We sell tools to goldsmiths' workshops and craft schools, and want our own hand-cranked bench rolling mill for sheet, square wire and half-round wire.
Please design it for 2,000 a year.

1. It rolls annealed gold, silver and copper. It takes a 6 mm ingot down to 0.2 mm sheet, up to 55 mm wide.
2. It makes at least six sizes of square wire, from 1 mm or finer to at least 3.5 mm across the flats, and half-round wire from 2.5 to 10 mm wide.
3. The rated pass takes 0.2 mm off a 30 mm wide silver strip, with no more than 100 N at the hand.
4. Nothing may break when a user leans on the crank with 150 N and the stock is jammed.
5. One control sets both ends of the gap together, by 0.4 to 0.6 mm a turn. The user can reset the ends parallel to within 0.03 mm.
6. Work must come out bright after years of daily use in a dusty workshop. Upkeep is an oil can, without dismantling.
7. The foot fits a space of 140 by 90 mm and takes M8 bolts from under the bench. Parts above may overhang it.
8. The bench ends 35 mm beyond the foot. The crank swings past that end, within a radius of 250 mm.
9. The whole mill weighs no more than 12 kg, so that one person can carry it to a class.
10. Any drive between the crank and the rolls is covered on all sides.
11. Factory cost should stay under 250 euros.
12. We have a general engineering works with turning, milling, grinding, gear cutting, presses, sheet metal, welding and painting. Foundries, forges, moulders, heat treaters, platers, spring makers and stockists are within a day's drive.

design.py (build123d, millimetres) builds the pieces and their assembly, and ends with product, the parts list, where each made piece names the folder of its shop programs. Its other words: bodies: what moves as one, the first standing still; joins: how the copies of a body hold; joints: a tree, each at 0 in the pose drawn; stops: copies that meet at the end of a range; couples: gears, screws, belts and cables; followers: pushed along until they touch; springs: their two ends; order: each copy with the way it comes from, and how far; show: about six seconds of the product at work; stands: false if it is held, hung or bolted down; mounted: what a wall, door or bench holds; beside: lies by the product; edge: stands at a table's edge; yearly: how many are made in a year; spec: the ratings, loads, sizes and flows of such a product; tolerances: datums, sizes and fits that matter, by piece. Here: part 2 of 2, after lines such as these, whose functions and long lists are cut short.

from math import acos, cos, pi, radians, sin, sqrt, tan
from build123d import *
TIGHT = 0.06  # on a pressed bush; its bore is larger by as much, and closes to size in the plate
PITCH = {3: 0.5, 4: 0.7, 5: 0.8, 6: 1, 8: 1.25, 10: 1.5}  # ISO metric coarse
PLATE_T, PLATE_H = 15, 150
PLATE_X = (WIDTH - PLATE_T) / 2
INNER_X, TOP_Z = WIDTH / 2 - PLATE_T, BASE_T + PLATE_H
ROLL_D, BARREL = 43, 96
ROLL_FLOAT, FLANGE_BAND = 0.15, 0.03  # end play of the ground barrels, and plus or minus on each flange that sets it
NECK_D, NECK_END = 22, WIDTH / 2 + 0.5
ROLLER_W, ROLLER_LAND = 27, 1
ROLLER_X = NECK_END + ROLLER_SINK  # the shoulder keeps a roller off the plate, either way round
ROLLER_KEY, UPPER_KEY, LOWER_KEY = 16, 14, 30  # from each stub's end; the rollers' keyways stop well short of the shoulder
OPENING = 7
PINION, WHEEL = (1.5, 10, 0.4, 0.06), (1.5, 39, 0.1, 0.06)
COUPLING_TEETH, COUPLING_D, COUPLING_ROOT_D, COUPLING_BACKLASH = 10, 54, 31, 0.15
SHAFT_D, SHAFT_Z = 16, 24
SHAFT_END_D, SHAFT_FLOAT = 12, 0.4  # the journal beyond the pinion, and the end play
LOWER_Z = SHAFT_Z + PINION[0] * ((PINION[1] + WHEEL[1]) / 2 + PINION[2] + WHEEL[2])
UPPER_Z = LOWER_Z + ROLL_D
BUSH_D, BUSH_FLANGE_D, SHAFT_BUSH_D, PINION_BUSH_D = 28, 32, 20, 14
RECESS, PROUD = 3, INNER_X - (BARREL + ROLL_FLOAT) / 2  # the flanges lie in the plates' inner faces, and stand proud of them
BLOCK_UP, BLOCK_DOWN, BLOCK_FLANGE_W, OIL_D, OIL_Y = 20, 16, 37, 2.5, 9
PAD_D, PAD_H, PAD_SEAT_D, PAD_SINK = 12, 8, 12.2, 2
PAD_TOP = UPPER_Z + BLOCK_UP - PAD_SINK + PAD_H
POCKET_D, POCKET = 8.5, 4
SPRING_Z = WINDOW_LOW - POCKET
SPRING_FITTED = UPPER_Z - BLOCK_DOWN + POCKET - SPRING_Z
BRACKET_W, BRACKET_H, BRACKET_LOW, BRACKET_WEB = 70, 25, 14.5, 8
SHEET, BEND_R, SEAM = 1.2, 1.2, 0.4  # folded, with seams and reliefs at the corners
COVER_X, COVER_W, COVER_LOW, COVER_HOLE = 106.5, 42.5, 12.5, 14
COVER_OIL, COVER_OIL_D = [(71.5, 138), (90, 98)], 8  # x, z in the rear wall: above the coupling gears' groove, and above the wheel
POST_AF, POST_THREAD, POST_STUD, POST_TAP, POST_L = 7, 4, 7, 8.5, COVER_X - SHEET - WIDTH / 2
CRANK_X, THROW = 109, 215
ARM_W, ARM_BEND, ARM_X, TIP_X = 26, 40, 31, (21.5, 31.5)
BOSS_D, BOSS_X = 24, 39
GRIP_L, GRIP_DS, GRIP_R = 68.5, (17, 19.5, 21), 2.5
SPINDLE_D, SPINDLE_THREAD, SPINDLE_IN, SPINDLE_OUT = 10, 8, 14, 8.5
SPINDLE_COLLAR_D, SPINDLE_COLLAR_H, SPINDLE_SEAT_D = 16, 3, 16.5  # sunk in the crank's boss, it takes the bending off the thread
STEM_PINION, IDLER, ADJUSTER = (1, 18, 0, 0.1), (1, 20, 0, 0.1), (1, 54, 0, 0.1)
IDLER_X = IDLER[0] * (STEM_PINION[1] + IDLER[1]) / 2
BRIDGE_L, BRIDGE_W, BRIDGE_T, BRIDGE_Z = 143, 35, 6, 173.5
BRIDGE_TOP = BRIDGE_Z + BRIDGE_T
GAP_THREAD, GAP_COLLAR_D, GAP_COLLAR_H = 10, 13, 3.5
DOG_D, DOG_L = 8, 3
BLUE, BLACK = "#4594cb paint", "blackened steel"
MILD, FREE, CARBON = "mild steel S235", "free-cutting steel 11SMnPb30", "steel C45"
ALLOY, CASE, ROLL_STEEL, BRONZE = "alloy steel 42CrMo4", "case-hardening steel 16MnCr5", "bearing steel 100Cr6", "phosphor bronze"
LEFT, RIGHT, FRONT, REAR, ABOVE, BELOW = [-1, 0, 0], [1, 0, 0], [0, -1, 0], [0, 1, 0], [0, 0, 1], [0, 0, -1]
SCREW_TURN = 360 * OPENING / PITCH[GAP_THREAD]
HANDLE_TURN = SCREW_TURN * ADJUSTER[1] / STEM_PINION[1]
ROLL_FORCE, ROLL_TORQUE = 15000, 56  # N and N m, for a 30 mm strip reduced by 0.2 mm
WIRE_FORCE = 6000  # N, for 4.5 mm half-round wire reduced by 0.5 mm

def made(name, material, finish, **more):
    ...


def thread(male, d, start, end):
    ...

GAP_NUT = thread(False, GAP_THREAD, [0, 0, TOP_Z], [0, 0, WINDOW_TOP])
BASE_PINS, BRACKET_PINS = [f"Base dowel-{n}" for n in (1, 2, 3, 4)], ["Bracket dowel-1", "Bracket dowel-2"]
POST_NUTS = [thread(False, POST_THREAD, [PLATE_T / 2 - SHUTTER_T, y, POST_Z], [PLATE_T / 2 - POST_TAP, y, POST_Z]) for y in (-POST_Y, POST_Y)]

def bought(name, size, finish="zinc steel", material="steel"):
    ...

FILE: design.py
def put(way, travel, *copies):
    return {"put": list(copies), "from": way, "travel": travel}


def hinge(name, on, at, axis, **more):
    return {"name": name, "type": "hinge", "on": on, "moves": name, "at": at, "axis": axis, **more}


def gears(follows, drive, driven, driver, between):
    return {"follows": follows, "drive": drive, "ratio": -driver / driven, "between": between}

def plate_group(name, n, inward):
    return {"group": name, "steps": [
        {"put": [f"{name}-1"]}, put(inward, 20, f"Roll bush-{n}"), put(inward, 20, f"Shaft bush-{n}"), put(ABOVE, 90, f"Spring-{n}"),
        {"put": [f"Bearing block-{n}"], "path": [[0, 0, POCKET + 1], [20 * inward[0], 0, 0]]},
        {"put": [f"Pressure pad-{n}"], "path": [[0, 0, PAD_SINK + 1], [20 * inward[0], 0, 0]]}]}


product = {
    "name": "Jeweller's combination rolling mill",
    "yearly": 2000,
    "pieces": {
        **made("Base", MILD, BLUE), **made("Tie bar", FREE, BLACK),
        # The plates are bright drawn, with a yield of 490 MPa
        **made("Left plate", CARBON, BLUE, threads=[GAP_NUT]), **made("Right plate", CARBON, BLUE, threads=[GAP_NUT, *POST_NUTS]),
        **made("Window shutter", "steel DC01", BLACK),
        **made("Gear cover", "steel DC01", BLUE), **made("Cover post", FREE, "zinc steel", threads=[thread(True, POST_THREAD, [0, 0, 0], [0, 0, -POST_STUD])]),
        # The rolls' bar is bought quenched and tempered to 30 HRC, so that the stubs are tough
        **made("Lower roll", ROLL_STEEL, "polished steel"), **made("Upper roll", ROLL_STEEL, "polished steel"),
        **made("Plain roller", ROLL_STEEL, "polished steel"), **made("Wire roller", ROLL_STEEL, "polished steel"),
        **made("Spare roller", ROLL_STEEL, "polished steel"),
        **made("Roll bush", BRONZE, "bronze"), **made("Bearing block", BRONZE, "bronze"), **made("Pinion bracket", MILD, BLACK),
        **made("Pressure pad", CARBON, BLACK), **made("Spring", "spring steel", "steel"),
        **made("Input shaft", CASE, "steel"), **made("Reduction wheel", CASE, "steel"), **made("Coupling gear", ALLOY, "steel"),
        **made("Crank", "ductile iron", BLUE, threads=[thread(False, SPINDLE_THREAD, [BOSS_X - SPINDLE_COLLAR_H, 0, THROW], [TIP_X[0], 0, THROW])]),
        **made("Grip spindle", ALLOY, "zinc steel", threads=[thread(True, SPINDLE_THREAD, [0, 0, -SPINDLE_COLLAR_H], [0, 0, -SPINDLE_COLLAR_H - SPINDLE_IN])]),
        **made("Grip", "bakelite", "black plastic"),
        **made("Gap screw", ALLOY, BLACK, threads=[thread(True, GAP_THREAD, [0, 0, -GAP_COLLAR_H], [0, 0, PAD_TOP - BRIDGE_Z + DOG_L])]),
        **made("Adjuster gear", CARBON, BLACK), **made("Idler", CARBON, BLACK),
        **made("Idler stud", FREE, BLACK), **made("Bridge", MILD, BLACK), **made("Stem", CARBON, BLACK), **made("Cross bar", FREE, BLACK),
        **made("Guard", "steel DC01", BLUE),
        # End, crank and gear screws, all nuts and the grip's spindle are set with removable thread-locking compound
        **bought("Base screw", "ISO4762 M6x16", BLACK), **bought("Tie screw", "ISO4762 M6x25", BLACK), **bought("Crank screw", "ISO4762 M5x10", BLACK),
        **bought("End screw", "ISO7380 M6x12"), **bought("Gear screw", "ISO7045 M4x8"),
        **bought("Cover screw", "ISO7045 M4x8"), **bought("Guard screw", "ISO7045 M3x6"),
        **bought("Shutter screw", "ISO7045 M3x6"),
        **bought("Oil plug", f"push-in plug for a {COVER_OIL_D} mm hole in {SHEET} mm sheet", "black plastic", "polyethylene"),
        **bought("Grip nut", "ISO4032 M6"), **bought("Idler nut", "ISO4032 M6", BLACK), **bought("Stem nut", "ISO4032 M8", BLACK),
        **bought("Gear washer", "ISO7089 M4"), **bought("Grip washer", "ISO7089 M6"), **bought("Stem washer", "ISO7089 M8", BLACK),
        **bought("Crank washer", "large washer DIN 9021, 5.3 x 15 x 1.2"), **bought("Shaft washer", "large washer DIN 9021, 6.4 x 18 x 1.6", BLACK),
        **bought("End washer", "extra large washer ISO 7094, 6.6 x 22 x 2"),
        **bought("Bracket screw", "ISO4762 M6x45", BLACK), **bought("Base dowel", "ISO2338 6x16", "steel"), **bought("Bracket dowel", "ISO2338 6x16", "steel"),
        **bought("Shaft bush", f"oil-filled sintered bronze bush, {SHAFT_D} x {SHAFT_BUSH_D} x {PLATE_T}", "bronze", "sintered bronze"),
        **bought("Pinion bush", f"PTFE-lined dry bush ISO 3547, {SHAFT_END_D} x {PINION_BUSH_D} x {BRACKET_WEB}", "bronze"),
        **bought("Roller key", f"parallel key DIN 6885 AB 6 x 6 x {ROLLER_KEY}", "steel"),
        **bought("Gear key", f"parallel key DIN 6885 AB 6 x 6 x {UPPER_KEY}", "steel"),
        **bought("Wheel key", f"parallel key DIN 6885 AB 6 x 6 x {LOWER_KEY}", "steel"),
    },
    "bodies": {
        "frame": ["Base-1"],
        "crank": ["Input shaft-1", "Shaft washer-1", "End screw-5", "Crank-1", "Crank washer-1", "Crank screw-1", "Grip spindle-1", "Grip washer-1", "Grip nut-1"],
        "grip": ["Grip-1"],
        "lower roll": ["Lower roll-1", "Wire roller-1", "Roller key-1", "Wheel key-1", "Coupling gear-1", "Reduction wheel-1",
                       "End washer-1", "End screw-1", "End washer-3", "End screw-3"],
        "upper roll": ["Upper roll-1", "Plain roller-1", "Roller key-2", "Gear key-1", "Coupling gear-2", "End washer-2", "End screw-2", "End washer-4", "End screw-4"],
        "blocks": ["Bearing block-1", "Bearing block-2", "Pressure pad-1", "Pressure pad-2"],
        "left screw": ["Gap screw-1", "Adjuster gear-1", "Gear washer-1", "Gear screw-1"],
        "right screw": ["Gap screw-2", "Adjuster gear-2", "Gear washer-2", "Gear screw-2"],
        "bridge": ["Bridge-1", "Idler stud-1", "Idler stud-2", "Idler nut-1", "Idler nut-2", "Guard-1", "Guard screw-1", "Guard screw-2"],
        "left idler": ["Idler-1"],
        "right idler": ["Idler-2"],
        "handle": ["Stem-1", "Cross bar-1", "Stem washer-1", "Stem nut-1"],
    },
    "joins": [["Roll bush-1", "Left plate-1", "press"], ["Roll bush-2", "Right plate-1", "press"], ["Shaft bush-1", "Left plate-1", "press"],
              ["Shaft bush-2", "Right plate-1", "press"], ["Pinion bush-1", "Pinion bracket-1", "press"], ["Cross bar-1", "Stem-1", "press"],
              ["Oil plug-1", "Gear cover-1", "press"], ["Oil plug-2", "Gear cover-1", "press"],
              *[[dowel, "Base-1", "press"] for dowel in BASE_PINS], *[[dowel, "Right plate-1", "press"] for dowel in BRACKET_PINS]],

    "joints": [
        hinge("crank", "frame", [0, 0, SHAFT_Z], RIGHT, holds_by="hand"),
        hinge("grip", "crank", [CRANK_X + BOSS_X + GRIP_L / 2, 0, SHAFT_Z + THROW], RIGHT),
        hinge("lower roll", "frame", [0, 0, LOWER_Z], RIGHT),
        # Each block slides by itself, under its own screw; wire in the outboard rollers tips the roll until the barrels' far ends meet
        {"name": "gap", "type": "slide", "on": "frame", "moves": "blocks", "at": [0, 0, UPPER_Z], "axis": ABOVE, "range": [0, OPENING]},
        hinge("upper roll", "blocks", [0, 0, UPPER_Z], RIGHT),
        # Past full opening the screws leave the pads, and can be wound right out with the bridge
        *[{"name": name, "type": "screw", "on": "frame", "moves": name, "at": [x, 0, TOP_Z], "axis": ABOVE, "pitch": PITCH[GAP_THREAD], "range": [0, SCREW_TURN]}
          for name, x in (("left screw", -PLATE_X), ("right screw", PLATE_X))],
        # The bridge doesn't touch the frame: it rides on the collars of both screws
        {"name": "bridge", "type": "slide", "on": "frame", "moves": "bridge", "at": [0, 0, BRIDGE_Z], "axis": ABOVE, "range": [0, OPENING]},
        hinge("left idler", "bridge", [-IDLER_X, 0, BRIDGE_TOP], ABOVE),
        hinge("right idler", "bridge", [IDLER_X, 0, BRIDGE_TOP], ABOVE),
        hinge("handle", "bridge", [0, 0, BRIDGE_TOP], ABOVE, range=[0, HANDLE_TURN]),
    ],
    "couples": [
        gears("lower roll", "crank", WHEEL[1], PINION[1], ["Reduction wheel-1", "Input shaft-1"]),
        gears("upper roll", "lower roll", COUPLING_TEETH, COUPLING_TEETH, ["Coupling gear-2", "Coupling gear-1"]),
        gears("left idler", "handle", IDLER[1], STEM_PINION[1], ["Idler-1", "Stem-1"]),
        gears("right idler", "handle", IDLER[1], STEM_PINION[1], ["Idler-2", "Stem-1"]),
        gears("left screw", "left idler", ADJUSTER[1], IDLER[1], ["Adjuster gear-1", "Idler-1"]),
        gears("right screw", "right idler", ADJUSTER[1], IDLER[1], ["Adjuster gear-2", "Idler-2"]),
    ],
    # The right screw, pad and plate bear and stop as the left ones do
    "followers": [{"joint": "bridge", "between": ["Bridge-1", "Gap screw-1"], "toward": -1},
                  {"joint": "gap", "between": ["Pressure pad-1", "Gap screw-1"], "toward": 1}],
    "stops": [{"joint": "gap", "at": 0, "between": ["Upper roll-1", "Lower roll-1"]},
              {"joint": "gap", "at": OPENING, "between": ["Pressure pad-1", "Left plate-1"]}],
    "springs": [{"copy": f"Spring-{n}", "from": ["frame", [x, 0, SPRING_Z]], "to": ["blocks", [x, 0, SPRING_Z + SPRING_FITTED]]}
                for n, x in ((1, -PLATE_X), (2, PLATE_X))],
    "order": [
        {"put": ["Base-1"]}, put(ABOVE, 20, *BASE_PINS),
        plate_group("Left plate", 1, RIGHT), plate_group("Right plate", 2, LEFT),
        {"group": "stand", "steps": [
            {"put": ["@Left plate"]}, put(RIGHT, 60, "Lower roll-1"), put(RIGHT, 60, "Upper roll-1"), put(RIGHT, 60, "@Right plate"),
            put(RIGHT, 30, "Window shutter-1"), put(RIGHT, 15, "Shutter screw-1", "Shutter screw-2"),
            put(RIGHT, 20, *BRACKET_PINS), put(ABOVE, 30, "Tie bar-1"), put(LEFT, 30, "Tie screw-1"), put(RIGHT, 30, "Tie screw-2")]},
        put(ABOVE, 20, "@stand"), put(BELOW, 30, "Base screw-1", "Base screw-2", "Base screw-3", "Base screw-4"),
        put(RIGHT, 170, "Input shaft-1"), put(LEFT, 10, "Shaft washer-1"), put(LEFT, 20, "End screw-5"),
        {"group": "coupling", "steps": [{"put": ["Coupling gear-1"]}, put(ABOVE, 15, "Coupling gear-2")]},
        put(RIGHT, 40, "Wheel key-1", "Gear key-1"), put(RIGHT, 70, "@coupling"), put(RIGHT, 50, "Reduction wheel-1"),
        put(RIGHT, 30, "End washer-3", "End washer-4"), put(RIGHT, 30, "End screw-3", "End screw-4"),
        {"group": "bracket", "steps": [{"put": ["Pinion bracket-1"]}, put(RIGHT, 15, "Pinion bush-1")]},
        put(RIGHT, 70, "@bracket"), put(RIGHT, 50, "Bracket screw-1", "Bracket screw-2"),
        put(RIGHT, 20, "Cover post-1", "Cover post-2"), put(RIGHT, 70, "Gear cover-1"), put(RIGHT, 15, "Cover screw-1", "Cover screw-2"),
        put(REAR, 10, "Oil plug-1", "Oil plug-2"),
        put(RIGHT, 30, "Crank-1"), put(RIGHT, 10, "Crank washer-1"), put(RIGHT, 15, "Crank screw-1"),
        put(RIGHT, 20, "Grip spindle-1"), put(RIGHT, 80, "Grip-1"), put(RIGHT, 15, "Grip washer-1"), put(RIGHT, 15, "Grip nut-1"),
        put(ABOVE, 35, "Gap screw-1", "Gap screw-2"),
        {"group": "T-handle", "steps": [{"put": ["Stem-1"]}, put(RIGHT, 60, "Cross bar-1")]},
        {"group": "head", "steps": [
            {"put": ["Bridge-1"]}, put(ABOVE, 15, "Idler-1", "Idler-2"), put(ABOVE, 30, "Idler stud-1", "Idler stud-2"), put(BELOW, 15, "Idler nut-1", "Idler nut-2"),
            put(ABOVE, 30, "Guard-1"), put(REAR, 10, "Guard screw-1", "Guard screw-2"),
            put(ABOVE, 40, "@T-handle"), put(BELOW, 20, "Stem washer-1"), put(BELOW, 20, "Stem nut-1")]},
        put(ABOVE, 25, "@head"),
        put(ABOVE, 15, "Adjuster gear-1", "Adjuster gear-2"), put(ABOVE, 10, "Gear washer-1", "Gear washer-2"), put(ABOVE, 12, "Gear screw-1", "Gear screw-2"),
        put(LEFT, 30, "Roller key-1", "Roller key-2"), put(LEFT, 35, "Wire roller-1"), put(LEFT, 35, "Plain roller-1"),
        put(LEFT, 10, "End washer-1", "End washer-2"), put(LEFT, 20, "End screw-1", "End screw-2"),
        put(ABOVE, 50, "Spare roller-1"),
    ],
    "show": [{"move": {"handle": HANDLE_TURN * 0.6}, "seconds": 1.5}, {"move": {"handle": HANDLE_TURN * 0.2}, "seconds": 1},
             {"move": {"crank": 1440}, "seconds": 4, "steady": True}],
    "stands": False,
    "mounted": ["Base-1"],
    "edge": [1, 0, COVER_X],
    "beside": ["Spare roller-1"],

    # Each thrust face is gauged from the back of its flange
    "tolerances": {name: {"datums": [[0, flange / 2 - 1, RECESS], [0, bore / 2, PLATE_T / 2]], "features": [{"at": [0, BUSH_D / 2, -PROUD], "place": FLANGE_BAND}]}
                   for name, flange, bore in (("Roll bush", BUSH_FLANGE_D, NECK_D + TIGHT), ("Bearing block", BLOCK_FLANGE_W, NECK_D))},
    "spec": {
        "work": [{"drive": "handle", "by": "hand", "out": "gap", "travel": OPENING},
                 {"drive": "crank", "by": "arm", "out": "lower roll", "travel": 360 * PINION[1] / WHEEL[1], "newtons": 1000 * ROLL_TORQUE}],
        "loads": [{"on": "Lower roll-1", "newtons": ROLL_FORCE, "way": BELOW, "at": [0, 0, LOWER_Z + ROLL_D / 2]},
                  {"on": "Upper roll-1", "newtons": ROLL_FORCE, "way": ABOVE, "at": [0, 0, LOWER_Z + ROLL_D / 2]},
                  {"on": "Wire roller-1", "newtons": WIRE_FORCE, "way": BELOW, "at": [-ROLLER_X - ROLLER_W / 2, 0, LOWER_Z + ROLL_D / 2]},
                  {"on": "Plain roller-1", "newtons": WIRE_FORCE, "way": ABOVE, "at": [-ROLLER_X - ROLLER_W / 2, 0, LOWER_Z + ROLL_D / 2]},
                  {"joint": "crank", "newtons": 150}, {"joint": "handle", "newton_metres": 8}],
        "mates": [["Base-1", "M8"]],
    },
}
